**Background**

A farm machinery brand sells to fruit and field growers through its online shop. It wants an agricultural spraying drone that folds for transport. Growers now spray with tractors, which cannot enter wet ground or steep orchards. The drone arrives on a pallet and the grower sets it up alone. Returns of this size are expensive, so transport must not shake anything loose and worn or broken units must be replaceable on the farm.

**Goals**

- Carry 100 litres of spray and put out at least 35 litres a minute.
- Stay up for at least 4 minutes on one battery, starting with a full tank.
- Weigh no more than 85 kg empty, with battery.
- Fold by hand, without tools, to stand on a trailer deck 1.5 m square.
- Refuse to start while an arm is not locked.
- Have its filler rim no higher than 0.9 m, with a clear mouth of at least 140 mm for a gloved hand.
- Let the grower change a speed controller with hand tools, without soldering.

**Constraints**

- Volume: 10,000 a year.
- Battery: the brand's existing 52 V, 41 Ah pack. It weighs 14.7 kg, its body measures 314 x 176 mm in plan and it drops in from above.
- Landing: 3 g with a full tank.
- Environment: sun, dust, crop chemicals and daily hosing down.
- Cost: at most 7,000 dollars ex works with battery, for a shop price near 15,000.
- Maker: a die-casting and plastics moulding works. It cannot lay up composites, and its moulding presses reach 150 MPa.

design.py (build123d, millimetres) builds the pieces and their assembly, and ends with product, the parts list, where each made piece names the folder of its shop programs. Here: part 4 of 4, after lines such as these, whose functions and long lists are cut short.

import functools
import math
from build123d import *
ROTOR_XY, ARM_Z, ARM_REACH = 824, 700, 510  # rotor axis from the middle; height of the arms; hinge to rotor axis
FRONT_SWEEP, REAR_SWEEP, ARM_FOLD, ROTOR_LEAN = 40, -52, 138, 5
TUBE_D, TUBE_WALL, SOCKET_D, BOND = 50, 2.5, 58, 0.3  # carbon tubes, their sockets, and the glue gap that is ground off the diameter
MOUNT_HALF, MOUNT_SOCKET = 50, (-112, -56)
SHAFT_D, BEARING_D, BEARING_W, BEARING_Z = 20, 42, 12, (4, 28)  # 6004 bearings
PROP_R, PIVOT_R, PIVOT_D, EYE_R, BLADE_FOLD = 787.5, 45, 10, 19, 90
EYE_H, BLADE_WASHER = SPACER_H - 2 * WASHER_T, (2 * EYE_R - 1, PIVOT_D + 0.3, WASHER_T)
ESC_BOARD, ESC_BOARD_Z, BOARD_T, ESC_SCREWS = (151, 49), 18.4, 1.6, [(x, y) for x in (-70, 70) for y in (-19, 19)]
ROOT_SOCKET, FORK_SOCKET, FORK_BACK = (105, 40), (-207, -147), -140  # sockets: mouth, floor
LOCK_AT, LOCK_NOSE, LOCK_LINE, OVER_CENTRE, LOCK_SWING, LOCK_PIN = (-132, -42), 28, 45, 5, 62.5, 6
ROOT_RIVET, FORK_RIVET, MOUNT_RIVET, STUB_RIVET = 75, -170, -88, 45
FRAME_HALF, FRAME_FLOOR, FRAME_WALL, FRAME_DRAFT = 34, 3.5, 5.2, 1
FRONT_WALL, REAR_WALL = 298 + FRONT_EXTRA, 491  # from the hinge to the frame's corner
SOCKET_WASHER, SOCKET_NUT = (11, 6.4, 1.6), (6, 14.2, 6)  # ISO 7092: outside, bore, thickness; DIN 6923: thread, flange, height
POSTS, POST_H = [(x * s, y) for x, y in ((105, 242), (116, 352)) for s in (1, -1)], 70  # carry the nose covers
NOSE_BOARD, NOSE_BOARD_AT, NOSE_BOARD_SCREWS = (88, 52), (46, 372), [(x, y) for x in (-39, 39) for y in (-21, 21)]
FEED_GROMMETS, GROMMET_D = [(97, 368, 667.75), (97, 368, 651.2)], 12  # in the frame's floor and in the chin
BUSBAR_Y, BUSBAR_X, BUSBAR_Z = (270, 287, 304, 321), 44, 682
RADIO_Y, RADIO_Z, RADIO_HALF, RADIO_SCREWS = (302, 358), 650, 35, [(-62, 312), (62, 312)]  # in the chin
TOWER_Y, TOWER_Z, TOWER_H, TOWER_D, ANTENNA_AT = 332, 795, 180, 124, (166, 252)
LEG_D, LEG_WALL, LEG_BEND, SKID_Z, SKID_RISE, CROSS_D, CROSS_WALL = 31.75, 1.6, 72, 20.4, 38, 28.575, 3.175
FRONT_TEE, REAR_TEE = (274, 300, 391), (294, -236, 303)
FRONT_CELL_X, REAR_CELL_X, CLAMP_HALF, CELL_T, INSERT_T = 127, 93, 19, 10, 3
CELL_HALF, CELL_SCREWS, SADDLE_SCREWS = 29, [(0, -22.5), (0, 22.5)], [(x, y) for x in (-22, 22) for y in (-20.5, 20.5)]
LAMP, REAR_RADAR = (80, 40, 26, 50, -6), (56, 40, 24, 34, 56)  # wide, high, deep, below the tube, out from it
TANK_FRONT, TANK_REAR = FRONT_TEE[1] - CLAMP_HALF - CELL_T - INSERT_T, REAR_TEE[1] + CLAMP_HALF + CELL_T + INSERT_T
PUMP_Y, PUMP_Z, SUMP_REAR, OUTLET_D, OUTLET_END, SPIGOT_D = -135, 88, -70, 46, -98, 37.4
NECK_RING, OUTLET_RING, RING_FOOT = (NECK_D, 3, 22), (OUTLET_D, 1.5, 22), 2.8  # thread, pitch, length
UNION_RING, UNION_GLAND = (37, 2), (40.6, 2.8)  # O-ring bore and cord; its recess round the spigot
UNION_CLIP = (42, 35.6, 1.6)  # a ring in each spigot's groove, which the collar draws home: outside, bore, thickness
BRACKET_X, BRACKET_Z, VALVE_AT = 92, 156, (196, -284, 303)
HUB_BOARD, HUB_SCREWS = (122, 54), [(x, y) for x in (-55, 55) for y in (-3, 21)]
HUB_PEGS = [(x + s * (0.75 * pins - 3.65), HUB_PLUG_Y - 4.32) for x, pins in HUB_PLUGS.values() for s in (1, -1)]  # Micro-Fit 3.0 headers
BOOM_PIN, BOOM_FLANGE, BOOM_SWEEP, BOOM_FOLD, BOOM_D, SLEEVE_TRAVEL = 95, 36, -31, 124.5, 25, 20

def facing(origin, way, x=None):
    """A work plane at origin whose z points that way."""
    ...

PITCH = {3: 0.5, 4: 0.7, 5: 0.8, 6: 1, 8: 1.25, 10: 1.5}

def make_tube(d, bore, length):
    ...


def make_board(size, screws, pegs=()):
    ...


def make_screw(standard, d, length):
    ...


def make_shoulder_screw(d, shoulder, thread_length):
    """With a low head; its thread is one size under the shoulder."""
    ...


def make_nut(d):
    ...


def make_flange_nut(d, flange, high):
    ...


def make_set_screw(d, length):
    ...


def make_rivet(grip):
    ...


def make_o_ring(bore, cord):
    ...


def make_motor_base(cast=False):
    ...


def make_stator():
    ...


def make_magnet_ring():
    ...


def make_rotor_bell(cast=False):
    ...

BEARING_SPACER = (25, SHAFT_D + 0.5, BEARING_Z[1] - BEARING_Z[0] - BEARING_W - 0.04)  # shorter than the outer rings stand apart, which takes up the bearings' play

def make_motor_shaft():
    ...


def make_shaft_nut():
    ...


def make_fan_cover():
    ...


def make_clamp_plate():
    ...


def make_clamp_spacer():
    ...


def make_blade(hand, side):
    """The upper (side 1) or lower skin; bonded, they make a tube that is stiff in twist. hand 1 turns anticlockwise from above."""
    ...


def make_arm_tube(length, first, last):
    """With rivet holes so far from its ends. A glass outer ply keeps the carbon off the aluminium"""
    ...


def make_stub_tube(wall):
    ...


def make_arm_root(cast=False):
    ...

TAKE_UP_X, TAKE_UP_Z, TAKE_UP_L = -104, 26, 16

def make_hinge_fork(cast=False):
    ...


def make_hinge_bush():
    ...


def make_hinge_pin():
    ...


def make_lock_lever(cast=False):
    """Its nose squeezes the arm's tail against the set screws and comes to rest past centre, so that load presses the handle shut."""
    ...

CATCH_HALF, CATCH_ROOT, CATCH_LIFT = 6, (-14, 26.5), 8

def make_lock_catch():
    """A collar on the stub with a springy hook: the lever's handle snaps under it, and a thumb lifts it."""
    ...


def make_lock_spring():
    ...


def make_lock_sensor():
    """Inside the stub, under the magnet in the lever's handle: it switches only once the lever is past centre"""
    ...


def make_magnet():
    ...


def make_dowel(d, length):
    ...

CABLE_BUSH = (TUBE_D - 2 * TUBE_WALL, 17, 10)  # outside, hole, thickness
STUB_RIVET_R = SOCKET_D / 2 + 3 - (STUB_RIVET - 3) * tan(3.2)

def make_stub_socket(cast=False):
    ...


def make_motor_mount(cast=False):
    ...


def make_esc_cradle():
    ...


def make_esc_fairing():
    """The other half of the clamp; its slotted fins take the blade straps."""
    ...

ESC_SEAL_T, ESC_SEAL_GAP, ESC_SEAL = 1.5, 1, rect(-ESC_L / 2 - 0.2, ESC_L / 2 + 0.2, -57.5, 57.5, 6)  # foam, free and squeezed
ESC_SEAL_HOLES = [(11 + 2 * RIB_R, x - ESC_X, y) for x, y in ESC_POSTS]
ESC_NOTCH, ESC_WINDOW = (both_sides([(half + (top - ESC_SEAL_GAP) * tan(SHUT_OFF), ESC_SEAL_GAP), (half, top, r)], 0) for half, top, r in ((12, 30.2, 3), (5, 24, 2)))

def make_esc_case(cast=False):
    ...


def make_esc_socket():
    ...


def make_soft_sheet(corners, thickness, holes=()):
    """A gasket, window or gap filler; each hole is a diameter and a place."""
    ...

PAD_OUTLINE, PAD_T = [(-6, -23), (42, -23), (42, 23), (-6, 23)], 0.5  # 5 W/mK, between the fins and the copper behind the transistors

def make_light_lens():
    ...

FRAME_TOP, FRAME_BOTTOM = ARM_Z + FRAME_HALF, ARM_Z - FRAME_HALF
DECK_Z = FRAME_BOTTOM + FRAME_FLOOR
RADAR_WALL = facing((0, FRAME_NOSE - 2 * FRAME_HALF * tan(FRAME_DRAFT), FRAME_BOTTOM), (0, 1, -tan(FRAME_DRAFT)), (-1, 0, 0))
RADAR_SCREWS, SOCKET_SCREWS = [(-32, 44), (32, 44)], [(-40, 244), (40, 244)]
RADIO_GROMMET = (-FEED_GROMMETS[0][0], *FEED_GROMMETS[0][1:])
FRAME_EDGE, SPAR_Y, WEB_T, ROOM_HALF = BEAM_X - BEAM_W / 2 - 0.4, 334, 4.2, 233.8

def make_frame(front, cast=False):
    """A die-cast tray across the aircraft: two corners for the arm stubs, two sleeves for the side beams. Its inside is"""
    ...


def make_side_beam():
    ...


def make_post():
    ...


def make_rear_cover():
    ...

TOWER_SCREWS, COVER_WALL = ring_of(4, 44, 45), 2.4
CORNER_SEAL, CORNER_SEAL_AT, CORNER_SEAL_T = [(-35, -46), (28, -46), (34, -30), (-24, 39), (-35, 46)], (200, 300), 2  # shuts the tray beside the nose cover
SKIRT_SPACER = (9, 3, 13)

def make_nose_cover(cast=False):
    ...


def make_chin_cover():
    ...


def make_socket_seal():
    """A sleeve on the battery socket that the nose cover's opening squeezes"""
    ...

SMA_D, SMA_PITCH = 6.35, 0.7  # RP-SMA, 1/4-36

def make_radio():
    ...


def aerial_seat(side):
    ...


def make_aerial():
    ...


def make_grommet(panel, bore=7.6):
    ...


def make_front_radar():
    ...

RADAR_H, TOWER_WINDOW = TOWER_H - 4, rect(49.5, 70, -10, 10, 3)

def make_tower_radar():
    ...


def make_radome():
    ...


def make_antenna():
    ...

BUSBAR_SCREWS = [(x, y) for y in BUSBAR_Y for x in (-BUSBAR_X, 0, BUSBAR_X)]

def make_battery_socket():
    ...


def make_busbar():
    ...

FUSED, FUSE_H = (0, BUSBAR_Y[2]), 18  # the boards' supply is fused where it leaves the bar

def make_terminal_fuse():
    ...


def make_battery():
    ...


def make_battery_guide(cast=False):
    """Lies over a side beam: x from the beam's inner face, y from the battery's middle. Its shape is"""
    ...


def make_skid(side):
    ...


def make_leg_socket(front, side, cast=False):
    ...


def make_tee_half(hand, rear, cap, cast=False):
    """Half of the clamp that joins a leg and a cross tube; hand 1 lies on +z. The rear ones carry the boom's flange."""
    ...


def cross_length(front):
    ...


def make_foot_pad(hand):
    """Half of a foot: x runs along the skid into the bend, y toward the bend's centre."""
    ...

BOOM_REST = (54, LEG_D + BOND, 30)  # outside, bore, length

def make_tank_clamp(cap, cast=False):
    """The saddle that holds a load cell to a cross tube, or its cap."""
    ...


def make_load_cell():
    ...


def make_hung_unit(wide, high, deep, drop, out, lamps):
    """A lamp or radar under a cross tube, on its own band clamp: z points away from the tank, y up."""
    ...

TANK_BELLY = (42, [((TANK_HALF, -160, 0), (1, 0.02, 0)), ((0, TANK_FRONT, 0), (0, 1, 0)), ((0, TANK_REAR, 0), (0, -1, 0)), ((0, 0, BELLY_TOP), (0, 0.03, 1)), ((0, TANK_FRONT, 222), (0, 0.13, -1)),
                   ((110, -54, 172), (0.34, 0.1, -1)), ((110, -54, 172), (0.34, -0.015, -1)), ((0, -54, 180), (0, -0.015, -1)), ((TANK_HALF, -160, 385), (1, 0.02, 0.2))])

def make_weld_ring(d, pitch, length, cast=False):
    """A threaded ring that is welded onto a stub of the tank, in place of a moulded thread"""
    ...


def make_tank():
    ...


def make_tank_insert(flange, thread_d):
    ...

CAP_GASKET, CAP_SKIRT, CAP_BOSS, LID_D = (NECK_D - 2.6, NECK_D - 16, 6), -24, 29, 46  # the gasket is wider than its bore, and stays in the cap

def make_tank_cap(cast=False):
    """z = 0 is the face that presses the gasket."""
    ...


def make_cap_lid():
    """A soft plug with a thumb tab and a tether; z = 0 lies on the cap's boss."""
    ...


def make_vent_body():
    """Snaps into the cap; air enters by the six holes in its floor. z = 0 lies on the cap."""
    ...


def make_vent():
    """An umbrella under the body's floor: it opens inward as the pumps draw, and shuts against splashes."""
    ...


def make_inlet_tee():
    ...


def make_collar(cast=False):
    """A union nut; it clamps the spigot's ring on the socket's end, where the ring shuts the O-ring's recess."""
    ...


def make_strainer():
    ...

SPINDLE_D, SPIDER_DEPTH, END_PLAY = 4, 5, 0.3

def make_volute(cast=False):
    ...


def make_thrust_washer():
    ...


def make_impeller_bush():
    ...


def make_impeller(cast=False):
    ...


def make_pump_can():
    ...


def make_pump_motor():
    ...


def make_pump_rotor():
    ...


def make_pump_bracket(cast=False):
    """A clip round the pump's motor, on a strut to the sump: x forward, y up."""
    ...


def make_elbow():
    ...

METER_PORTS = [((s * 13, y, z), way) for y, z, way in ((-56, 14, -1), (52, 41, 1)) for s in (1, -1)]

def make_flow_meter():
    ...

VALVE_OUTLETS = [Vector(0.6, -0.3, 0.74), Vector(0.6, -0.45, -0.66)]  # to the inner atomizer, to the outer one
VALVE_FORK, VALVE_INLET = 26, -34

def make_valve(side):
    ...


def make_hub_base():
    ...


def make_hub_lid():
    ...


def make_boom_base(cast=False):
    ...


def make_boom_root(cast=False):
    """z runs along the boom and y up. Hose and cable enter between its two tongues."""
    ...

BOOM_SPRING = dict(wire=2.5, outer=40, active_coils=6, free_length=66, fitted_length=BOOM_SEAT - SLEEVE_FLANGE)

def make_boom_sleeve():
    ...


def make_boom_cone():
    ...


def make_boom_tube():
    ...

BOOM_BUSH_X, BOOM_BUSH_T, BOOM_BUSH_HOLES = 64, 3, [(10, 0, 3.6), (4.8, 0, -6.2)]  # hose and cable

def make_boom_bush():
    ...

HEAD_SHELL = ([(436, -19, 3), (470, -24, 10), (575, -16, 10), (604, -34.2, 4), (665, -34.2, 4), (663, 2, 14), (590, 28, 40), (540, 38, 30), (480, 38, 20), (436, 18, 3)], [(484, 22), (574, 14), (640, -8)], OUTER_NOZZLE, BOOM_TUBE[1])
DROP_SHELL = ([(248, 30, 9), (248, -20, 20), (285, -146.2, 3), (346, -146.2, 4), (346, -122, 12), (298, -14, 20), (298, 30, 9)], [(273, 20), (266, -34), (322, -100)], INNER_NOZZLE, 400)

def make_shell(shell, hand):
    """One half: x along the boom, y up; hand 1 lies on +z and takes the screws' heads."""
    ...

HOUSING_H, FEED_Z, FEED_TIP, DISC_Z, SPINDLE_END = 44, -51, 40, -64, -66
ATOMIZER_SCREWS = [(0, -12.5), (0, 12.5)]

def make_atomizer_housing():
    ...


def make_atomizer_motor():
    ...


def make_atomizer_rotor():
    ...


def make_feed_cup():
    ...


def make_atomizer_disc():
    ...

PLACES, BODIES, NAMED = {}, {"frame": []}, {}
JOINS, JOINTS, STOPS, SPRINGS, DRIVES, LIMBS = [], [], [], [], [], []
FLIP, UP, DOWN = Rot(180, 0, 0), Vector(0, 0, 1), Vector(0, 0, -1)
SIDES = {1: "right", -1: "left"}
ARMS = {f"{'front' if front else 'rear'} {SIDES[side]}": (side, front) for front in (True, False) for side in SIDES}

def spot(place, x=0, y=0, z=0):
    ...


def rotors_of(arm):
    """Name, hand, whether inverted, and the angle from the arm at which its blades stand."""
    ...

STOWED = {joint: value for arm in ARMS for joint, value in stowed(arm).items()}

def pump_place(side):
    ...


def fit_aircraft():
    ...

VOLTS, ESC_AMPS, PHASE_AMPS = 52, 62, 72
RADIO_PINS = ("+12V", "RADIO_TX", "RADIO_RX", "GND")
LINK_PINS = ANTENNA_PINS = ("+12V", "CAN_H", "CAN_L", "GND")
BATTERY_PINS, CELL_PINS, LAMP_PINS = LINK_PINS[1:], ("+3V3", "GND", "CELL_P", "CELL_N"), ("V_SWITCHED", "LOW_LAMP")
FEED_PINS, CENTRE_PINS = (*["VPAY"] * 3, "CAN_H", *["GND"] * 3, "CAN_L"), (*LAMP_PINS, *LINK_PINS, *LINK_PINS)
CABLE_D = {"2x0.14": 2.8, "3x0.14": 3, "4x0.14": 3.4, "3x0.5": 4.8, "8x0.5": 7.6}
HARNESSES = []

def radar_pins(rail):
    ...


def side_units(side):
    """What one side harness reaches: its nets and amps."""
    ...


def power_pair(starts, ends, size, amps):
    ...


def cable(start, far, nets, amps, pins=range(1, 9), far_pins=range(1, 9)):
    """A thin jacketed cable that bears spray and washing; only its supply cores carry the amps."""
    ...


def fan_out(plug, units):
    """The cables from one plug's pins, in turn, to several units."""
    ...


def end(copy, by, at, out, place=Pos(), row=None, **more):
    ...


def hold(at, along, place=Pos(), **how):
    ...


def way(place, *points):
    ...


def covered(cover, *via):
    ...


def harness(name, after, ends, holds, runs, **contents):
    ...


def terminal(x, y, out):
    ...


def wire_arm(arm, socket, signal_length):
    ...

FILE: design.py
def wire_nose():
    power, flight = ({k: {"board": board, "ref": f"J{k}", "keyed": "label"} for k in range(1, 9)} for board in ("Power board-1", "Flight board-1"))
    harness("Board supply", "Front radar-1", {"plug": power[1], "plus": terminal(0, BUSBAR_Y[2], (-1, 0, 0)), "minus": terminal(0, BUSBAR_Y[3], (-1, 0, 0))}, {"split": hold((0, 324, 738), (1, 0.4, 0.2))},
            [["plus", 72, [-30, 308, 722], "split"], ["minus", 83, [-29, 321, 712], "split"], ["split", 100, [36, 341, 744], "plug"]], wires=power_pair(("plus.1", "minus.1"), ("plug.2", "plug.1"), "AWG16", 15))
    antenna = lambda k, s: end(f"Satellite antenna-{k}", "lead", (s * ANTENNA_AT[0], ANTENNA_AT[1], TOWER_Z - 16), DOWN)
    for name, start, far, nets, amps, length, points in (
            ("Board link", power[3], flight[5], LINK_PINS, 0.8, 105, [[0, 372, 722]]),
            ("Battery data", power[4], end(NAMED["socket"], "JST GH 3", (40, 260, 728), (0, 1, 0), row=(1, 0, 0)), BATTERY_PINS, 0.01, 170, [[62, SPAR_Y + 4, 755]]),
            ("Front radar", power[5], end("Front radar-1", "JST GH 4", (0, 42, 0), DOWN, RADAR_WALL.location, (1, 0, 0)), radar_pins("F"), 0.7, 100, [[14, 380, 712]]),
            ("Tower radar", power[6], end("Tower radar-1", "JST GH 4", (0, TOWER_Y, TOWER_Z), DOWN, row=(1, 0, 0)), radar_pins("T"), 0.9, 190, [[60, 380, 730], [0, 370, 745]]),
            ("Right antenna", flight[6], antenna(1, 1), ANTENNA_PINS, 0.1, 380, [[-70, 365, 750], [0, 300, 768], [140, 270, 748]]),
            ("Left antenna", flight[7], antenna(2, -1), ANTENNA_PINS, 0.1, 215, [[-92, SPAR_Y + 4, 746], [-140, 270, 748]])):
        harness(name, "Front radar-1", {"board": start, "unit": far}, {}, [["board", length, *points, "unit"]], cables=[cable("board", "unit", nets, amps)])
    radio = lambda x, by: end("Radio-1", by, (x, RADIO_Y[1], RADIO_Z), (0, 1, 0), row=(1, 0, 0))
    harness("Radio link", "Front radar-1", {"board": flight[8], "radio": {**radio(-22, "JST GH 4"), "fitted_in_place": True}}, {"deck": hold(RADIO_GROMMET, DOWN, by="Radio grommet-1")},
            [["board", 85, [-84, 380, 708], "deck", 115, [-85, 378, 650], [-45, 388, 650], "radio"]], cables=[cable("board", "radio", RADIO_PINS, 0.4)])
    harness("Pilot camera", "Front radar-1", {"camera": end("Front radar-1", "JST GH 3", (-28, RADIO_Z - FRAME_BOTTOM, 0), DOWN, RADAR_WALL.location, (1, 0, 0)), "radio": radio(6, "JST GH 3")}, {},
            [["camera", 56, "radio"]], cables=[cable("camera", "radio", ("USB_H", "USB_L", "GND"), 0.01)])
    holds = {"deck": hold(FEED_GROMMETS[0], DOWN, by="Frame grommet-1"),
             **{name: hold((80, TANK_FRONT + 4, z), DOWN, by="tape", on="Tank-1") for name, z in (("high", 460), ("low", 320))}}
    harness("Payload feed", "Chin grommet-1", {"nose": {**power[2], "fitted_in_place": True}, "hub": {"board": "Payload board-1", "ref": "J1"}}, holds,
            [["nose", 150, [60, 358, 734], "deck", 250, [*FEED_GROMMETS[1][:2], 625], "high", 141, "low", 235, [82, 300, 215], [48, 312, 166], "hub"]], cables=[cable("nose", "hub", FEED_PINS, 5)])


def under_tank(x, y, along):
    """Where a harness is stuck to the tank's belly."""
    height = lambda x, y: max(p[2] + n[0] * (abs(x) - p[0]) + n[1] * (y - p[1]) for p, n in TANK_BELLY[1] if n[2] < 0)
    return hold((x, y, height(x, y) - 5.5), (*along, height(x + along[0], y + along[1]) - height(x, y)), by="tape", on="Tank-1")


def wire_side(s):
    side, k = SIDES[s], s < 0
    boom, valve, last = NAMED[side + " boom"], side.title() + " valve-1", "Shoulder screw-4"
    ends = {"hub": {"board": "Payload board-1", "ref": f"J{2 + k}", "fitted_in_place": True, "keyed": "label"}, "pump": end(NAMED[side + " pump"][0], "lead", (30, 0, 123), (1, 0, 0), pump_place(s)),
            "valve": end(valve, "lead", (s * VALVE_AT[0], VALVE_AT[1], VALVE_AT[2] - 15), DOWN)}
    for name, (cell, place) in zip(("front cell", "rear cell"), NAMED["cells"][k::2]):
        ends[name] = end(cell, "lead", (0, -CELL_HALF, CELL_T / 2), (0, -1, 0), place)
    barbs, bush = {}, [hold((BOOM_BUSH_X + BOOM_BUSH_T / 2, 0, z), (1, 0, 0), boom, by=NAMED[s, "boom bush"]) for _, _, z in BOOM_BUSH_HOLES]
    for name in ("inner", "outer"):
        motor, cup, place = NAMED[f"{side} {name} atomizer"]
        ends[name], barbs[name] = end(motor, "JST PH 3", (-8, 0, -12), UP, place, (0, 1, 0), after=motor, fitted_in_place=True), end(cup, "fitting", (-FEED_TIP, 0, FEED_Z), (-1, 0, 0), place)
    holds = {"front": under_tank(s * 80, 205, (s * 0.7, -0.7)), "middle": under_tank(s * 165, 60, (0, -1)), "rear": under_tank(s * 165, -70, (0, -1)),
             "tube": hold((s * 172, REAR_TEE[1], REAR_TEE[2] - 17.5), (s, -0.6, 0), tie=NAMED[False, "cross"]), "bush": bush[1], "slot": hold((240, 0, -7), (1, 0, 0), boom)}
    harness(side.title() + " side", last, ends, holds, [
        covered("braid", "hub", 125, [s * 44, 262, 184], "front", 180, "middle", 133, "rear"), ["front", 225, [s * 72, 250, 218], [s * 100, 277, 275], "front cell"],
        ["rear", 125, [s * 145, -120, 170], "pump"], ["rear", 280, [s * 182, -200, 190], [s * 194, -270, 240], "valve"],
        ["rear", 245, [s * 130, -180, 176], [s * 100, -212, 225], "rear cell"],
        covered("sleeve", "rear", 255, [s * 152, -185, 188], [s * 142, -212, 250], "tube", 365, [s * 240, -268, 256], [s * 300, -302, 264], [s * 340, -285, 294], *way(boom, (-12, -8, -6), (45, 0, -6)), "bush", 176, "slot"),
        ["slot", 184, *way(boom, (274, 0, -12), (288, 0, -50), (302, 0, -100)), "inner"],
        ["slot", 418, *way(boom, (340, 7, -2), (445, 3, 7), (570, 0, 0), (618, 0, -12)), "outer"]], cables=fan_out("hub", side_units(s)))

    def hose(name, outside, bore, start, far, via, holds=None):
        harness(f"{side.title()} {name} hose", last, {"from": start, "to": far}, holds or {}, [["from", *via, "to"]], cables=[{"kind": f"clear PU hose {outside}x{bore}", "d": outside, "from": "from", "to": "to"}])

    inlet, outlet = (end("Flow meter-1", "fitting", at, (0, out, 0), NAMED["meter"]) for at, out in METER_PORTS[k::2])
    body, (elbow, spout) = Pos(s * VALVE_AT[0], *VALVE_AT[1:]), NAMED[s, "elbow"]
    ports = [end(valve, "fitting", (0, 0, 32), UP, body * facing((s * VALVE_FORK, 0, 0), (s * w.X, w.Y, w.Z)).location) for w in VALVE_OUTLETS]
    hose("pump", 14, 10, end(elbow, "fitting", (30, 0, 9), (1, 0, 0), spout), inlet, [275 + 15 * s, [s * 16, -250, 190]])
    hose("valve", 14, 10, outlet, end(valve, "fitting", (s * VALVE_INLET, 0, 0), (-s, 0, 0), body), [395, [s * 62, -310, 496], [s * 108, -316, 440], [s * 108, -304, 350]])
    hose("outer", 10, 7, ports[1], barbs["outer"], [285, [s * 290, -322, 266], [s * 336, -292, 304], *way(boom, (-14, -8, 4), (45, 0, 3)), "bush",
                                                    560, *way(boom, (240, 0, 3), (445, 0, -2), (495, 0, -18), (545, 0, -68))], {"bush": bush[0]})
    hose("inner", 10, 7, ports[0], barbs["inner"], [400, [s * 320, -305, 405], *way(boom, (60, -s * 26, 105)), "tie", 245, spot(boom, 205, -s * 8, -140)],
         {"tie": hold((175, -s * 18, 0), (0.35, 0, -1), boom, tie=NAMED[s, "boom tube"])})


def wire_centre():
    ends = {"hub": {"board": "Payload board-1", "ref": "J4"}, "lamp": end("Lamp-1", "lead", (LAMP[0] / 2, -LAMP[3], 8), (1, 0, 0), NAMED[True, "hung"]),
            "meter": end("Flow meter-1", "lead", (-22, -32, 36), (0, -1, 0), NAMED["meter"]),
            "radar": end("Rear radar-1", "lead", (-20, -REAR_RADAR[3] - REAR_RADAR[1] / 2, REAR_RADAR[4] + 12), (0, -1, 0), NAMED[False, "hung"])}
    holds = {"front": under_tank(-112, 218, (-1, -0.3)), "middle": under_tank(-186, 60, (0, -1)), "rear": under_tank(-186, -90, (0, -1)), "back": hold((-60, TANK_REAR - 3.5, 215), (1, 0, 0), by="tape", on="Tank-1")}
    harness("Centre", "Shoulder screw-4", ends, holds, [
        covered("sleeve", "hub", 180, [-35, 280, 168], [-75, 245, 190], "front", 200, "middle", 155, "rear", 230, [-150, -190, 168], "back"), ["front", 240, [-84, 262, 208], [-82, 305, 290], "lamp"],
        ["back", 215, [-34, -240, 225], [-40, -296, 300], "meter"], ["back", 145, [-30, -240, 208], [-26, -295, 220], "radar"]],
        cables=fan_out("hub", {"lamp": (LAMP_PINS, 0.5), "meter": (LINK_PINS, 0.1), "radar": (LINK_PINS, 0.25)}))


def wire_aircraft():
    for k, (arm, signal_length) in enumerate(zip(ARMS, (240, 175, 255, 205))):
        wire_arm(arm, f"J{k + 1}", signal_length)
    wire_nose()
    for side in SIDES:
        wire_side(side)
    wire_centre()
    return HARNESSES


# ---------------------------------------------------------------- the product

BLACK, GREY, DARK, CARBON = "#1d1f23 plastic", "#a9b4bc plastic", "#5d646e plastic", "#26282c plastic"
BLACK_PAINT, PALE, ANODISED, STEEL, RUBBER = "#1d1f23 paint", "#c4c8cc paint", "#1b1c1f anodised", "stainless steel", "black rubber"
FASTENER = dict(finish="blackened steel", material="stainless steel 304")  # screws without a lock nut go in with thread locker
HIGH_TENSILE = dict(finish="blackened steel", material="bolt steel 23MnB4")


def made(folder, material, finish, **more):
    return {"folder": folder, "material": material, "finish": finish, **more}


def bought(name, finish=None, grams=None, **more):
    return {key: value for key, value in {"bought": name, "finish": finish, "grams": grams, **more}.items() if value}


def thread(d, start, run, male=False, pitch=None):
    return {"male": male, "d": d, "pitch": pitch or PITCH[d], "from": list(Vector(start)), "to": list(Vector(start) + Vector(run))}


def tapped(d, places, z, depth):
    return [thread(d, (x, y, z), (0, 0, depth)) for x, y in places]


def copies(name, piece):
    return [place * piece for place in PLACES[name]]


def show():
    running = {drive["joint"]: -2880 if "atomizer" in drive["joint"] else 2880 for drive in DRIVES} | {name: 1440 * hand for arm in ARMS for name, hand, _, _ in rotors_of(arm)}
    stowed = {joint: running.get(joint, 0) + value for joint, value in STOWED.items()}
    both = lambda joint, value: {joint.format(side): value for side in SIDES.values()}
    unlocked = stowed | {arm + " lock": LOCK_SWING for arm in ARMS} | both("{} boom lock", SLEEVE_TRAVEL)
    aside = {f"front {side} lower rotor": stowed[f"front {side} lower rotor"] - 16 * s for s, side in SIDES.items()}
    folding = ({arm + " catch": CATCH_LIFT for arm in ARMS}, unlocked, both("front {} arm", ARM_FOLD) | both("{} boom", BOOM_FOLD), both("rear {} arm", 34), aside, both("rear {} arm", ARM_FOLD))
    return [{"move": running, "seconds": 4, "steady": True}, *({"move": pose, "seconds": seconds} for pose, seconds in zip(folding, (0.2, 0.7, 1, 0.3, 0.2, 0.8)))]


PIECES = {
    "Motor base": made("motor_base", "aluminium A380", PALE),
    "Rotor bell": made("rotor_bell", "aluminium A380", PALE),
    "Motor shaft": made("motor_shaft", "stainless steel 420", STEEL),
    "Bearing spacer": made("bearing_spacer", "stainless steel 303", STEEL),
    "Fan cover": made("fan_cover", "PA6-GF30", DARK),
    "Clamp plate": made("clamp_plate", "aluminium 6061-T6", ANODISED),
    "Clamp spacer": made("clamp_spacer", "aluminium 6061-T6", "aluminium"),
    "Blade washer": made("blade_washer", "PET", "white plastic"),
    "Blade CCW": made("blade_ccw", "PPS-GF40", BLACK),
    "Blade CCW underside": made("blade_ccw_underside", "PPS-GF40", BLACK),
    "Blade CW": made("blade_cw", "PPS-GF40", BLACK),
    "Blade CW underside": made("blade_cw_underside", "PPS-GF40", BLACK),
    "Motor mount": made("motor_mount", "aluminium A380", BLACK_PAINT),
    "ESC cradle": made("esc_cradle", "PA6-GF30", BLACK),
    "ESC fairing": made("esc_fairing", "PA6-GF30", BLACK),
    "ESC case": made("esc_case", "aluminium A380", PALE),
    "ESC board": made("esc_board", "FR4", "green plastic"),
    "ESC gasket": made("esc_gasket", "foam", RUBBER),
    "ESC window": made("esc_window", "silicone", "clear"),
    "Thermal pad": made("thermal_pad", "silicone", "grey rubber"),
    "Light lens": made("light_lens", "PC", "#b5ecd0 plastic"),
    "Arm root": made("arm_root", "aluminium A380", BLACK_PAINT),
    "Hinge fork": made("hinge_fork", "aluminium AlSi10MnMg-T6", BLACK_PAINT),
    "Hinge pin": made("hinge_pin", "stainless steel 420", STEEL),
    "Lock lever": made("lock_lever", "aluminium A380", BLACK_PAINT),
    "Lock spring": made("lock_spring", "stainless spring steel 301", STEEL),
    "Lock catch": made("lock_catch", "PA6", BLACK),
    "Cable bush": made("cable_bush", "rubber EPDM", RUBBER),
    "Stub socket": made("stub_socket", "aluminium A380", BLACK_PAINT),
    "Front frame": made("front_frame", "aluminium A380", BLACK_PAINT),
    "Rear frame": made("rear_frame", "aluminium A380", BLACK_PAINT),
    "Side beam": made("side_beam", "aluminium 6061-T6", ANODISED),
    "Rear cover": made("rear_cover", "ASA", GREY),
    "Nose cover": made("nose_cover", "ASA", GREY),
    "Chin cover": made("chin_cover", "ASA", GREY),
    "Radome": made("radome", "ASA", GREY),
    "Corner seal": made("corner_seal", "rubber EPDM", RUBBER),
    "Socket seal": made("socket_seal", "rubber EPDM", RUBBER),
    "Battery guide": made("battery_guide", "PA6-GF30", BLACK),
    "Busbar": made("busbar", "copper", "copper"),
    "Flight board": made("flight_board", "FR4", "green plastic"),
    "Power board": made("power_board", "FR4", "green plastic"),
    "Right skid": made("right_skid", "aluminium 6061-T6", BLACK_PAINT),
    "Left skid": made("left_skid", "aluminium 6061-T6", BLACK_PAINT),
    "Front right leg socket": made("front_right_leg_socket", "aluminium A380", BLACK_PAINT),
    "Front left leg socket": made("front_left_leg_socket", "aluminium A380", BLACK_PAINT),
    "Rear right leg socket": made("rear_right_leg_socket", "aluminium A380", BLACK_PAINT),
    "Rear left leg socket": made("rear_left_leg_socket", "aluminium A380", BLACK_PAINT),
    "Front right tee body": made("front_right_tee_body", "aluminium A380", BLACK_PAINT),
    "Front right tee cap": made("front_right_tee_cap", "aluminium A380", BLACK_PAINT),
    "Front left tee body": made("front_left_tee_body", "aluminium A380", BLACK_PAINT),
    "Front left tee cap": made("front_left_tee_cap", "aluminium A380", BLACK_PAINT),
    "Rear right tee body": made("rear_right_tee_body", "aluminium A380", BLACK_PAINT),
    "Rear right tee cap": made("rear_right_tee_cap", "aluminium A380", BLACK_PAINT),
    "Rear left tee body": made("rear_left_tee_body", "aluminium A380", BLACK_PAINT),
    "Rear left tee cap": made("rear_left_tee_cap", "aluminium A380", BLACK_PAINT),
    "Front cross tube": made("front_cross_tube", "aluminium 6061-T6", ANODISED),
    "Rear cross tube": made("rear_cross_tube", "aluminium 6061-T6", ANODISED),
    "Foot pad A": made("foot_pad_a", "rubber EPDM", RUBBER),
    "Foot pad B": made("foot_pad_b", "rubber EPDM", RUBBER),
    "Boom rest": made("boom_rest", "rubber EPDM", RUBBER),
    "Tank saddle": made("tank_saddle", "aluminium A380", BLACK_PAINT),
    "Saddle cap": made("saddle_cap", "aluminium A380", BLACK_PAINT),
    "Tank": made("tank", "HDPE", "#f1f0ea plastic"),
    "Filler neck": made("filler_neck", "HDPE", "#f1f0ea plastic"),
    "Tank outlet": made("tank_outlet", "HDPE", "#f1f0ea plastic"),
    "Tank cap": made("tank_cap", "PP", DARK),
    "Cap gasket": made("cap_gasket", "rubber EPDM", RUBBER),
    "Cap lid": made("cap_lid", "TPE", "#f08a4b plastic"),
    "Inlet tee": made("inlet_tee", "PP-GF30", BLACK),
    "Union collar": made("union_collar", "PP-GF30", BLACK),
    "Pump volute": made("pump_volute", "PP-GF30", BLACK),
    "Impeller": made("impeller", "PPS-GF40", BLACK),
    "Pump can": made("pump_can", "PP-GF30", BLACK),
    "Pump bracket": made("pump_bracket", "PA6-GF30", BLACK),
    "Hub base": made("hub_base", "PA6-GF30", BLACK),
    "Hub lid": made("hub_lid", "PA6-GF30", BLACK),
    "Payload board": made("payload_board", "FR4", "green plastic"),
    "Boom bush": made("boom_bush", "rubber EPDM", RUBBER),
    "Boom base": made("boom_base", "aluminium A380", BLACK_PAINT),
    "Boom root": made("boom_root", "aluminium A380", BLACK_PAINT),
    "Boom sleeve": made("boom_sleeve", "PA6-GF30", BLACK),
    "Boom cone": made("boom_cone", "PA6-GF30", BLACK),
    "Boom spring": made("boom_spring", "stainless steel 304", STEEL),
    "Head shell A": made("head_shell_a", "PA6-GF30", BLACK),
    "Head shell B": made("head_shell_b", "PA6-GF30", BLACK),
    "Drop shell A": made("drop_shell_a", "PA6-GF30", BLACK),
    "Drop shell B": made("drop_shell_b", "PA6-GF30", BLACK),
    "Atomizer housing": made("atomizer_housing", "PA6-GF30", BLACK),
    "Feed cup": made("feed_cup", "PP-GF30", BLACK),
    "Atomizer disc": made("atomizer_disc", "PP-GF30", BLACK),
    "Stator": bought("frameless outrunner motor 155 x 16, 60 rpm/V, 52 V 6 kW", "copper", 760),
    "Magnet ring": bought("frameless outrunner motor 155 x 16, 60 rpm/V, 52 V 6 kW", "#d9dbde paint", 400),
    "Bearing inner ring": bought("BEARING 6004"),
    "Bearing outer ring": bought("BEARING 6004"),
    "Shaft nut": bought("slotted shaft nut DIN 981 KM4, M20 x 1, with locking patch", STEEL, 19, material="stainless steel 304", threads=[thread(SHAFT_D, (0, 0, 0), (0, 0, 6), pitch=1)]),
    "ESC socket": bought("sealed board-edge socket, five 6 mm bullet contacts 80 V 120 A and two signal contacts", BLACK, 32),
    "Arm tube": bought("carbon fibre tube, ground to 49.7 x 45 x 414, drilled", CARBON, 235),
    "Front stub tube": bought("carbon fibre tube, ground to 49.7 x 45 x 165, drilled", CARBON, 95),
    "Rear stub tube": bought("carbon fibre tube, ground to 49.7 x 45 x 343, drilled", CARBON, 196),
    "Boom tube": bought("carbon fibre tube, ground to 24.7 x 22 x 385, slotted", CARBON, 63),
    "Hinge bush": bought("flanged wrapped bush ISO 3547 20 x 23 x 11.5, PTFE-lined bronze", "bronze", 13, material="phosphor bronze"),
    "Lock pin": bought("ISO2338 6x80"),
    "Lock sensor": bought("potted Hall switch 12 V, 12 mT, open collector, with leads", BLACK, 4),
    "Lock magnet": bought("MAGNET 6x3"),
    "Cover post": bought("hexagon spacer M4 x 70, aluminium", "aluminium", 9, threads=[thread(4, (0, 0, 0), (0, 0, 14)), thread(4, (0, 0, POST_H), (0, 0, -14))]),
    "Skirt spacer": bought("rubber spacer 3 x 9 x 13", RUBBER, material="rubber EPDM"),
    "Battery": bought("lithium battery pack 14S 52 V 41 Ah with protection, thermistors, fuse, precharge and main switch", "#6f7678 plastic", 14700),
    "Battery socket": bought("blade battery socket 60 V 600 A with terminal block", BLACK, 520, threads=[*tapped(6, BUSBAR_SCREWS, BUSBAR_Z, -12), *tapped(5, SOCKET_SCREWS, DECK_Z, 12)]),
    "Terminal fuse": bought("stud terminal fuse 25 A 80 V, M6", "#c0281e plastic", 14, threads=[thread(6, (0, 0, 0), (0, 0, -14), True), thread(6, (0, 0, FUSE_H), (0, 0, -14))]),
    "Front radar": bought("front radar and camera module 12 V 8 W", "#7f8c90 plastic", 320, threads=tapped(4, RADAR_SCREWS, 0, 10)),
    "Tower radar": bought("all-round radar and laser scanner 12 V 11 W", DARK, 780, threads=[*tapped(4, TOWER_SCREWS, 0, 10), *tapped(3, TOWER_SCREWS, RADAR_H, -8)]),
    "Satellite antenna": bought("RTK satellite antenna with receiver 12 V 1 W, M10 stud", GREY, 55, threads=[thread(10, (0, 0, 0), (0, 0, -16), True)]),
    "Radio": bought("sealed radio module for control, telemetry and video, 2.4 and 5.8 GHz, 12 V 5 W", DARK, 110,
                    threads=[*tapped(4, RADIO_SCREWS, FRAME_BOTTOM, -7), *(thread(SMA_D, aerial_seat(s).origin, (6 * s, 0, 0), True, SMA_PITCH) for s in SIDES)]),
    "Radio aerial": bought("stub aerial 2.4 and 5.8 GHz, RP-SMA", BLACK, 8, threads=[thread(SMA_D, (0, 0, 0), (0, 0, 7), pitch=SMA_PITCH)]),
    "Lamp": bought("LED work lamp 52 V 25 W with band clamp", BLACK, 130),
    "Rear radar": bought("rear radar 12 V 3 W with band clamp", BLACK, 90),
    "Load cell": bought("load cell 100 kg with M8 stud", BLACK_PAINT, 85, threads=[thread(8, (0, 0, 0), (0, 0, -10), True), *tapped(5, CELL_SCREWS, CELL_T, -CELL_T)]),

    "Hanger boss": bought("spin-weld tank boss 46 with blind M8 insert", "white plastic", 12, material="HDPE", threads=[thread(8, (0, 0, INSERT_T), (0, 0, -12))]),
    "Tank boss": bought("spin-weld tank boss with blind M6 insert", "white plastic", 7, material="HDPE", threads=[thread(6, (0, 0, INSERT_T), (0, 0, -12))]),
    "Frame grommet": bought("push-in grommet 7.6 x 12 x 3.5", RUBBER, material="rubber EPDM"),
    "Radio grommet": bought("push-in grommet 3.4 x 12 x 3.5", RUBBER, material="rubber EPDM"),
    "Chin grommet": bought("push-in grommet 7.6 x 12 x 2.4", RUBBER, material="rubber EPDM"),
    "Vent valve": bought("umbrella valve 16, opens at 5 mbar", "#8c8a80 plastic", 0.4, material="silicone"),
    "Vent body": bought("snap-in umbrella valve seat 18", "#8c8a80 plastic", 1.2, material="PP"),
    "Strainer": bought("spin-weld cone strainer 32, 50 mesh", BLACK, 6, material="PP"),
    "Union ring": bought("spiral retaining ring for a 37.4 shaft", STEEL, 5, material="stainless steel 316"),
    "Union O-ring": bought("ORING 37x2", material="rubber FKM"),
    "Pump O-ring": bought("ORING 52x2", material="rubber FKM"),
    "Pump spindle": bought("ISO2338 4x45", material="stainless steel 316"),
    "Thrust washer": bought("pump thrust washer 4.1 x 9 x 1.5 with a flat, lapped silicon carbide", DARK, 0.2),
    "Impeller bush": bought("flanged pump bush 4 x 7 x 8, resin-impregnated carbon graphite", CARBON, 0.4, material="graphite"),
    "Impeller magnet": bought("encapsulated ring magnet 30 x 10 x 12, eight poles", BLACK, 42),
    "Pump motor": bought("sealed brushless pump motor 52 V 160 W with driver and magnet cup", BLACK, 230),
    "Pump rotor": bought("sealed brushless pump motor 52 V 160 W with driver and magnet cup", STEEL, 90),
    "Hose elbow": bought("socket-fusion elbow 16 to hose 14, with nut", BLACK, 14, material="PP"),
    "Flow meter": bought("two-channel magnetic flow meter 12 V, 2 x 20 l/min", BLACK, 210),
    "Right valve": bought("solenoid valve 52 V 10 W with Y outlet, two 0.3 bar check valves and band clamp, right", BLACK, 120),
    "Left valve": bought("solenoid valve 52 V 10 W with Y outlet, two 0.3 bar check valves and band clamp, left", BLACK, 120),
    "Atomizer motor": bought("sealed brushless motor 3530, 52 V 80 W 0.14 N m with driver", BLACK, 105, threads=tapped(3, ATOMIZER_SCREWS, 2.2 - HOUSING_H, 7)),
    "Atomizer rotor": bought("sealed brushless motor 3530, 52 V 80 W 0.14 N m with driver", STEEL, 10, threads=[thread(3, (0, 0, SPINDLE_END), (0, 0, 9))]),
    "Shoulder screw": bought("low-head shoulder screw 8 x 6, M6, with locking patch", STEEL, 7, material="stainless steel 304", threads=[thread(6, (0, 0, -6), (0, 0, -6), True)]),
    "Blade bolt": bought("low-head shoulder screw 10 x 25, M8, class 12.9", "blackened steel", 25, material="alloy steel 42CrMo4", threads=[thread(8, (0, 0, -25), (0, 0, -11), True)]),
    "Socket screw": bought("ISO4762 M6x35 class 10.9, zinc flake", **HIGH_TENSILE),
    "Socket nut": bought("serrated flange nut DIN 6923 M6, class 10, zinc flake", grams=3.2, threads=[thread(6, (0, 0, 0), (0, 0, SOCKET_NUT[2]))], **HIGH_TENSILE),  # its teeth hold it while the screw is tightened
    "Socket washer": bought("small washer ISO 7092 M6, 300 HV, zinc flake", grams=0.8, **HIGH_TENSILE),
    "Rivet": bought("sealed blind rivet 4.8 x 12", STEEL, 2.2, material="stainless steel 316", set=True),
    "Long rivet": bought("sealed blind rivet 4.8 x 14", STEEL, 2.4, material="stainless steel 316", set=True),
    "Lock nut M5": bought("ISO7040 M5", **FASTENER),
    "Lock nut M6": bought("ISO7040 M6", **FASTENER),
    "Lock nut M8": bought("ISO7040 M8", **FASTENER),
    "Lock nut M10": bought("ISO7040 M10", **FASTENER),
    "Button screw M3x8": bought("ISO7380 M3x8", **FASTENER),
    "Button screw M3x20": bought("ISO7380 M3x20", **FASTENER),
    "Button screw M6x12": bought("ISO7380 M6x12", **FASTENER),
    "Button screw M6x16": bought("ISO7380 M6x16", **FASTENER),
    "Set screw M6x16": bought("ISO4026 M6x16", **FASTENER),
    "Flange screw M6x12": bought("flanged button screw ISO 7380-2 M6 x 12", grams=4, threads=[thread(6, (0, 0, 0), (0, 0, -12), True)], **FASTENER),
    "Screw M3x8": bought("ISO4762 M3x8", **FASTENER),
    "Screw M3x10": bought("ISO4762 M3x10", **FASTENER),
    "Screw M4x10": bought("ISO4762 M4x10", **FASTENER),
    "Screw M4x12": bought("ISO4762 M4x12", **FASTENER),
    "Screw M5x12": bought("ISO4762 M5x12", **FASTENER),
    "Screw M5x18": bought("ISO4762 M5x18", **FASTENER),
    "Screw M5x25": bought("ISO4762 M5x25", **FASTENER),
    "Screw M5x35": bought("ISO4762 M5x35", **FASTENER),
    "Screw M6x18": bought("ISO4762 M6x18", **FASTENER),
    "Screw M6x50": bought("ISO4762 M6x50", **FASTENER),
    "Screw M6x80": bought("ISO4762 M6x80", **FASTENER),
    "Screw M6x120": bought("ISO4762 M6x120", **FASTENER),
    "Tapping screw 2.9x9.5": bought("TAPPING 2.9x9.5", **FASTENER),
    "Tapping screw 3.5x9.5": bought("TAPPING 3.5x9.5", **FASTENER),
    "Tapping screw 3.5x16": bought("TAPPING 3.5x16", **FASTENER),
}

if __name__ == "__main__":
    order = fit_aircraft()
    assembly = Compound(children=[
        *copies("Motor base", make_motor_base()),  # Motor base
        *copies("Rotor bell", make_rotor_bell()),  # Rotor bell
        *copies("Motor shaft", make_motor_shaft()),  # Motor shaft
        *copies("Bearing spacer", make_tube(*BEARING_SPACER)),  # Bearing spacer
        *copies("Fan cover", make_fan_cover()),  # Fan cover
        *copies("Clamp plate", make_clamp_plate()),  # Clamp plate
        *copies("Clamp spacer", make_clamp_spacer()),  # Clamp spacer
        *copies("Blade washer", make_tube(*BLADE_WASHER)),  # Blade washer
        *copies("Blade CCW", make_blade(1, 1)),  # Blade CCW
        *copies("Blade CCW underside", make_blade(1, -1)),  # Blade CCW underside
        *copies("Blade CW", make_blade(-1, 1)),  # Blade CW
        *copies("Blade CW underside", make_blade(-1, -1)),  # Blade CW underside
        *copies("Motor mount", make_motor_mount()),  # Motor mount
        *copies("ESC cradle", make_esc_cradle()),  # ESC cradle
        *copies("ESC fairing", make_esc_fairing()),  # ESC fairing
        *copies("ESC case", make_esc_case()),  # ESC case
        *copies("ESC board", make_board(ESC_BOARD, ESC_SCREWS)),  # ESC board
        *copies("ESC gasket", make_soft_sheet(ESC_SEAL, ESC_SEAL_T, ESC_SEAL_HOLES)),  # ESC gasket
        *copies("ESC window", make_soft_sheet(ESC_WINDOW, 3)),  # ESC window
        *copies("Thermal pad", make_soft_sheet(PAD_OUTLINE, PAD_T)),  # Thermal pad
        *copies("Light lens", make_light_lens()),  # Light lens
        *copies("Arm root", make_arm_root()),  # Arm root
        *copies("Hinge fork", make_hinge_fork()),  # Hinge fork
        *copies("Hinge bush", make_hinge_bush()),  # Hinge bush
        *copies("Hinge pin", make_hinge_pin()),  # Hinge pin
        *copies("Lock lever", make_lock_lever()),  # Lock lever
        *copies("Lock spring", make_lock_spring()),  # Lock spring
        *copies("Lock catch", make_lock_catch()),  # Lock catch
        *copies("Cable bush", make_tube(*CABLE_BUSH)),  # Cable bush
        *copies("Stub socket", make_stub_socket()),  # Stub socket
        *copies("Front frame", make_frame(True)),  # Front frame
        *copies("Rear frame", make_frame(False)),  # Rear frame
        *copies("Side beam", make_side_beam()),  # Side beam
        *copies("Rear cover", make_rear_cover()),  # Rear cover
        *copies("Nose cover", make_nose_cover()),  # Nose cover
        *copies("Chin cover", make_chin_cover()),  # Chin cover
        *copies("Radome", make_radome()),  # Radome
        *copies("Corner seal", make_soft_sheet(CORNER_SEAL, CORNER_SEAL_T)),  # Corner seal
        *copies("Socket seal", make_socket_seal()),  # Socket seal
        *copies("Battery guide", make_battery_guide()),  # Battery guide
        *copies("Busbar", make_busbar()),  # Busbar
        *copies("Flight board", make_board(NOSE_BOARD, NOSE_BOARD_SCREWS)),  # Flight board
        *copies("Power board", make_board(NOSE_BOARD, NOSE_BOARD_SCREWS)),  # Power board
        *copies("Right skid", make_skid(1)),  # Right skid
        *copies("Left skid", make_skid(-1)),  # Left skid
        *copies("Front right leg socket", make_leg_socket(True, 1)),  # Front right leg socket
        *copies("Front left leg socket", make_leg_socket(True, -1)),  # Front left leg socket
        *copies("Rear right leg socket", make_leg_socket(False, 1)),  # Rear right leg socket
        *copies("Rear left leg socket", make_leg_socket(False, -1)),  # Rear left leg socket
        *copies("Front right tee body", make_tee_half(1, False, False)),  # Front right tee body
        *copies("Front right tee cap", make_tee_half(-1, False, True)),  # Front right tee cap
        *copies("Front left tee body", make_tee_half(-1, False, False)),  # Front left tee body
        *copies("Front left tee cap", make_tee_half(1, False, True)),  # Front left tee cap
        *copies("Rear right tee body", make_tee_half(1, True, False)),  # Rear right tee body
        *copies("Rear right tee cap", make_tee_half(-1, True, True)),  # Rear right tee cap
        *copies("Rear left tee body", make_tee_half(-1, True, False)),  # Rear left tee body
        *copies("Rear left tee cap", make_tee_half(1, True, True)),  # Rear left tee cap
        *copies("Front cross tube", make_tube(CROSS_D, CROSS_D - 2 * CROSS_WALL, cross_length(True))),  # Front cross tube
        *copies("Rear cross tube", make_tube(CROSS_D, CROSS_D - 2 * CROSS_WALL, cross_length(False))),  # Rear cross tube
        *copies("Foot pad A", make_foot_pad(1)),  # Foot pad A
        *copies("Foot pad B", make_foot_pad(-1)),  # Foot pad B
        *copies("Boom rest", make_tube(*BOOM_REST)),  # Boom rest
        *copies("Tank saddle", make_tank_clamp(False)),  # Tank saddle
        *copies("Saddle cap", make_tank_clamp(True)),  # Saddle cap
        *copies("Tank", make_tank()),  # Tank
        *copies("Filler neck", make_weld_ring(*NECK_RING)),  # Filler neck
        *copies("Tank outlet", make_weld_ring(*OUTLET_RING)),  # Tank outlet
        *copies("Tank cap", make_tank_cap()),  # Tank cap
        *copies("Cap gasket", make_tube(*CAP_GASKET)),  # Cap gasket
        *copies("Cap lid", make_cap_lid()),  # Cap lid
        *copies("Inlet tee", make_inlet_tee()),  # Inlet tee
        *copies("Union collar", make_collar()),  # Union collar
        *copies("Pump volute", make_volute()),  # Pump volute
        *copies("Impeller", make_impeller()),  # Impeller
        *copies("Pump can", make_pump_can()),  # Pump can
        *copies("Pump bracket", make_pump_bracket()),  # Pump bracket
        *copies("Hub base", make_hub_base()),  # Hub base
        *copies("Hub lid", make_hub_lid()),  # Hub lid
        *copies("Payload board", make_board(HUB_BOARD, HUB_SCREWS, HUB_PEGS)),  # Payload board
        *copies("Boom bush", make_boom_bush()),  # Boom bush
        *copies("Boom base", make_boom_base()),  # Boom base
        *copies("Boom root", make_boom_root()),  # Boom root
        *copies("Boom sleeve", make_boom_sleeve()),  # Boom sleeve
        *copies("Boom cone", make_boom_cone()),  # Boom cone
        *copies("Boom spring", make_tube(BOOM_SPRING["outer"], BOOM_SPRING["outer"] - 2 * BOOM_SPRING["wire"], BOOM_SPRING["fitted_length"])),  # Boom spring
        *copies("Head shell A", make_shell(HEAD_SHELL, 1)),  # Head shell A
        *copies("Head shell B", make_shell(HEAD_SHELL, -1)),  # Head shell B
        *copies("Drop shell A", make_shell(DROP_SHELL, 1)),  # Drop shell A
        *copies("Drop shell B", make_shell(DROP_SHELL, -1)),  # Drop shell B
        *copies("Atomizer housing", make_atomizer_housing()),  # Atomizer housing
        *copies("Feed cup", make_feed_cup()),  # Feed cup
        *copies("Atomizer disc", make_atomizer_disc()),  # Atomizer disc
        *copies("Stator", make_stator()),  # Stator
        *copies("Magnet ring", make_magnet_ring()),  # Magnet ring
        *copies("Bearing inner ring", make_tube(27, SHAFT_D, BEARING_W)),  # Bearing inner ring
        *copies("Bearing outer ring", make_tube(BEARING_D, 27.1, BEARING_W)),  # Bearing outer ring
        *copies("Shaft nut", make_shaft_nut()),  # Shaft nut
        *copies("ESC socket", make_esc_socket()),  # ESC socket
        *copies("Arm tube", make_arm_tube(ARM_REACH + MOUNT_SOCKET[1] - ROOT_SOCKET[1], ROOT_RIVET - ROOT_SOCKET[1], MOUNT_SOCKET[1] - MOUNT_RIVET)),  # Arm tube
        *copies("Front stub tube", make_stub_tube(FRONT_WALL)),  # Front stub tube
        *copies("Rear stub tube", make_stub_tube(REAR_WALL)),  # Rear stub tube
        *copies("Boom tube", make_boom_tube()),  # Boom tube
        *copies("Lock pin", make_dowel(LOCK_PIN, 80)),  # Lock pin
        *copies("Lock sensor", make_lock_sensor()),  # Lock sensor
        *copies("Lock magnet", make_magnet()),  # Lock magnet
        *copies("Cover post", make_post()),  # Cover post
        *copies("Skirt spacer", make_tube(*SKIRT_SPACER)),  # Skirt spacer
        *copies("Battery", make_battery()),  # Battery
        *copies("Battery socket", make_battery_socket()),  # Battery socket
        *copies("Terminal fuse", make_terminal_fuse()),  # Terminal fuse
        *copies("Front radar", make_front_radar()),  # Front radar
        *copies("Tower radar", make_tower_radar()),  # Tower radar
        *copies("Satellite antenna", make_antenna()),  # Satellite antenna
        *copies("Radio", make_radio()),  # Radio
        *copies("Radio aerial", make_aerial()),  # Radio aerial
        *copies("Lamp", make_hung_unit(*LAMP, True)),  # Lamp
        *copies("Rear radar", make_hung_unit(*REAR_RADAR, False)),  # Rear radar
        *copies("Load cell", make_load_cell()),  # Load cell
        *copies("Hanger boss", make_tank_insert(46, 8)),  # Hanger boss
        *copies("Tank boss", make_tank_insert(23, 6)),  # Tank boss
        *copies("Frame grommet", make_grommet(FRAME_FLOOR)),  # Frame grommet
        *copies("Radio grommet", make_grommet(FRAME_FLOOR, CABLE_D["4x0.14"])),  # Radio grommet
        *copies("Chin grommet", make_grommet(COVER_WALL)),  # Chin grommet
        *copies("Vent valve", make_vent()),  # Vent valve
        *copies("Vent body", make_vent_body()),  # Vent body
        *copies("Strainer", make_strainer()),  # Strainer
        *copies("Union ring", make_tube(*UNION_CLIP)),  # Union ring
        *copies("Union O-ring", make_o_ring(*UNION_RING)),  # Union O-ring
        *copies("Pump O-ring", make_o_ring(52, 2)),  # Pump O-ring
        *copies("Pump spindle", make_dowel(SPINDLE_D, 45)),  # Pump spindle
        *copies("Thrust washer", make_thrust_washer()),  # Thrust washer
        *copies("Impeller bush", make_impeller_bush()),  # Impeller bush
        *copies("Impeller magnet", make_tube(30, 10, 12)),  # Impeller magnet
        *copies("Pump motor", make_pump_motor()),  # Pump motor
        *copies("Pump rotor", make_pump_rotor()),  # Pump rotor
        *copies("Hose elbow", make_elbow()),  # Hose elbow
        *copies("Flow meter", make_flow_meter()),  # Flow meter
        *copies("Right valve", make_valve(1)),  # Right valve
        *copies("Left valve", make_valve(-1)),  # Left valve
        *copies("Atomizer motor", make_atomizer_motor()),  # Atomizer motor
        *copies("Atomizer rotor", make_atomizer_rotor()),  # Atomizer rotor
        *copies("Shoulder screw", make_shoulder_screw(8, 6, 6)),  # Shoulder screw
        *copies("Blade bolt", make_shoulder_screw(PIVOT_D, 25, 11)),  # Blade bolt
        *copies("Socket screw", make_screw("ISO4762", 6, 35)),  # Socket screw
        *copies("Socket nut", make_flange_nut(*SOCKET_NUT)),  # Socket nut
        *copies("Socket washer", make_tube(*SOCKET_WASHER)),  # Socket washer
        *copies("Rivet", make_rivet((SOCKET_D - 1 - CABLE_BUSH[0]) / 2)),  # Rivet
        *copies("Long rivet", make_rivet(STUB_RIVET_R + 0.1 - CABLE_BUSH[0] / 2)),  # Long rivet
        *copies("Lock nut M5", make_nut(5)),  # Lock nut M5
        *copies("Lock nut M6", make_nut(6)),  # Lock nut M6
        *copies("Lock nut M8", make_nut(8)),  # Lock nut M8
        *copies("Lock nut M10", make_nut(10)),  # Lock nut M10
        *copies("Button screw M3x8", make_screw("ISO7380", 3, 8)),  # Button screw M3x8
        *copies("Button screw M3x20", make_screw("ISO7380", 3, 20)),  # Button screw M3x20
        *copies("Button screw M6x12", make_screw("ISO7380", 6, 12)),  # Button screw M6x12
        *copies("Button screw M6x16", make_screw("ISO7380", 6, 16)),  # Button screw M6x16
        *copies("Set screw M6x16", make_set_screw(6, TAKE_UP_L)),  # Set screw M6x16
        *copies("Flange screw M6x12", make_screw("ISO7380-2", 6, 12)),  # Flange screw M6x12
        *copies("Screw M3x8", make_screw("ISO4762", 3, 8)),  # Screw M3x8
        *copies("Screw M3x10", make_screw("ISO4762", 3, 10)),  # Screw M3x10
        *copies("Screw M4x10", make_screw("ISO4762", 4, 10)),  # Screw M4x10
        *copies("Screw M4x12", make_screw("ISO4762", 4, 12)),  # Screw M4x12
        *copies("Screw M5x12", make_screw("ISO4762", 5, 12)),  # Screw M5x12
        *copies("Screw M5x18", make_screw("ISO4762", 5, 18)),  # Screw M5x18
        *copies("Screw M5x25", make_screw("ISO4762", 5, 25)),  # Screw M5x25
        *copies("Screw M5x35", make_screw("ISO4762", 5, 35)),  # Screw M5x35
        *copies("Screw M6x18", make_screw("ISO4762", 6, 18)),  # Screw M6x18
        *copies("Screw M6x50", make_screw("ISO4762", 6, 50)),  # Screw M6x50
        *copies("Screw M6x80", make_screw("ISO4762", 6, 80)),  # Screw M6x80
        *copies("Screw M6x120", make_screw("ISO4762", 6, 120)),  # Screw M6x120
        *copies("Tapping screw 2.9x9.5", make_screw("TAPPING", 2.9, 9.5)),  # Tapping screw 2.9x9.5
        *copies("Tapping screw 3.5x9.5", make_screw("TAPPING", 3.5, 9.5)),  # Tapping screw 3.5x9.5
        *copies("Tapping screw 3.5x16", make_screw("TAPPING", 3.5, 16)),  # Tapping screw 3.5x16
    ])
    product = {
        "name": "Coaxial agricultural spraying drone, 100 litres",
        "yearly": 10000,
        "pieces": PIECES, "bodies": BODIES, "joins": JOINS, "joints": JOINTS, "stops": STOPS, "springs": SPRINGS, "drives": DRIVES, "limbs": LIMBS,
        "tools": [{"on": "Tank-1", "at": [0, -30, 420], "payload_kg": 100}],  # the liquid, as one mass
        "balances": True,
        "harnesses": wire_aircraft(),
        "order": order,
        "show": show(),
        "spec": {"grams": 77000, "size": [None, None, 975], "volts": VOLTS,
                 "flows": [{"of": "water", "bar": 2, "in": [0, SUMP_REAR + 35, PUMP_Z], "out": spot(NAMED[side, "elbow"][1], 28, 0, 9), "bore": 6} for side in SIDES]},
    }
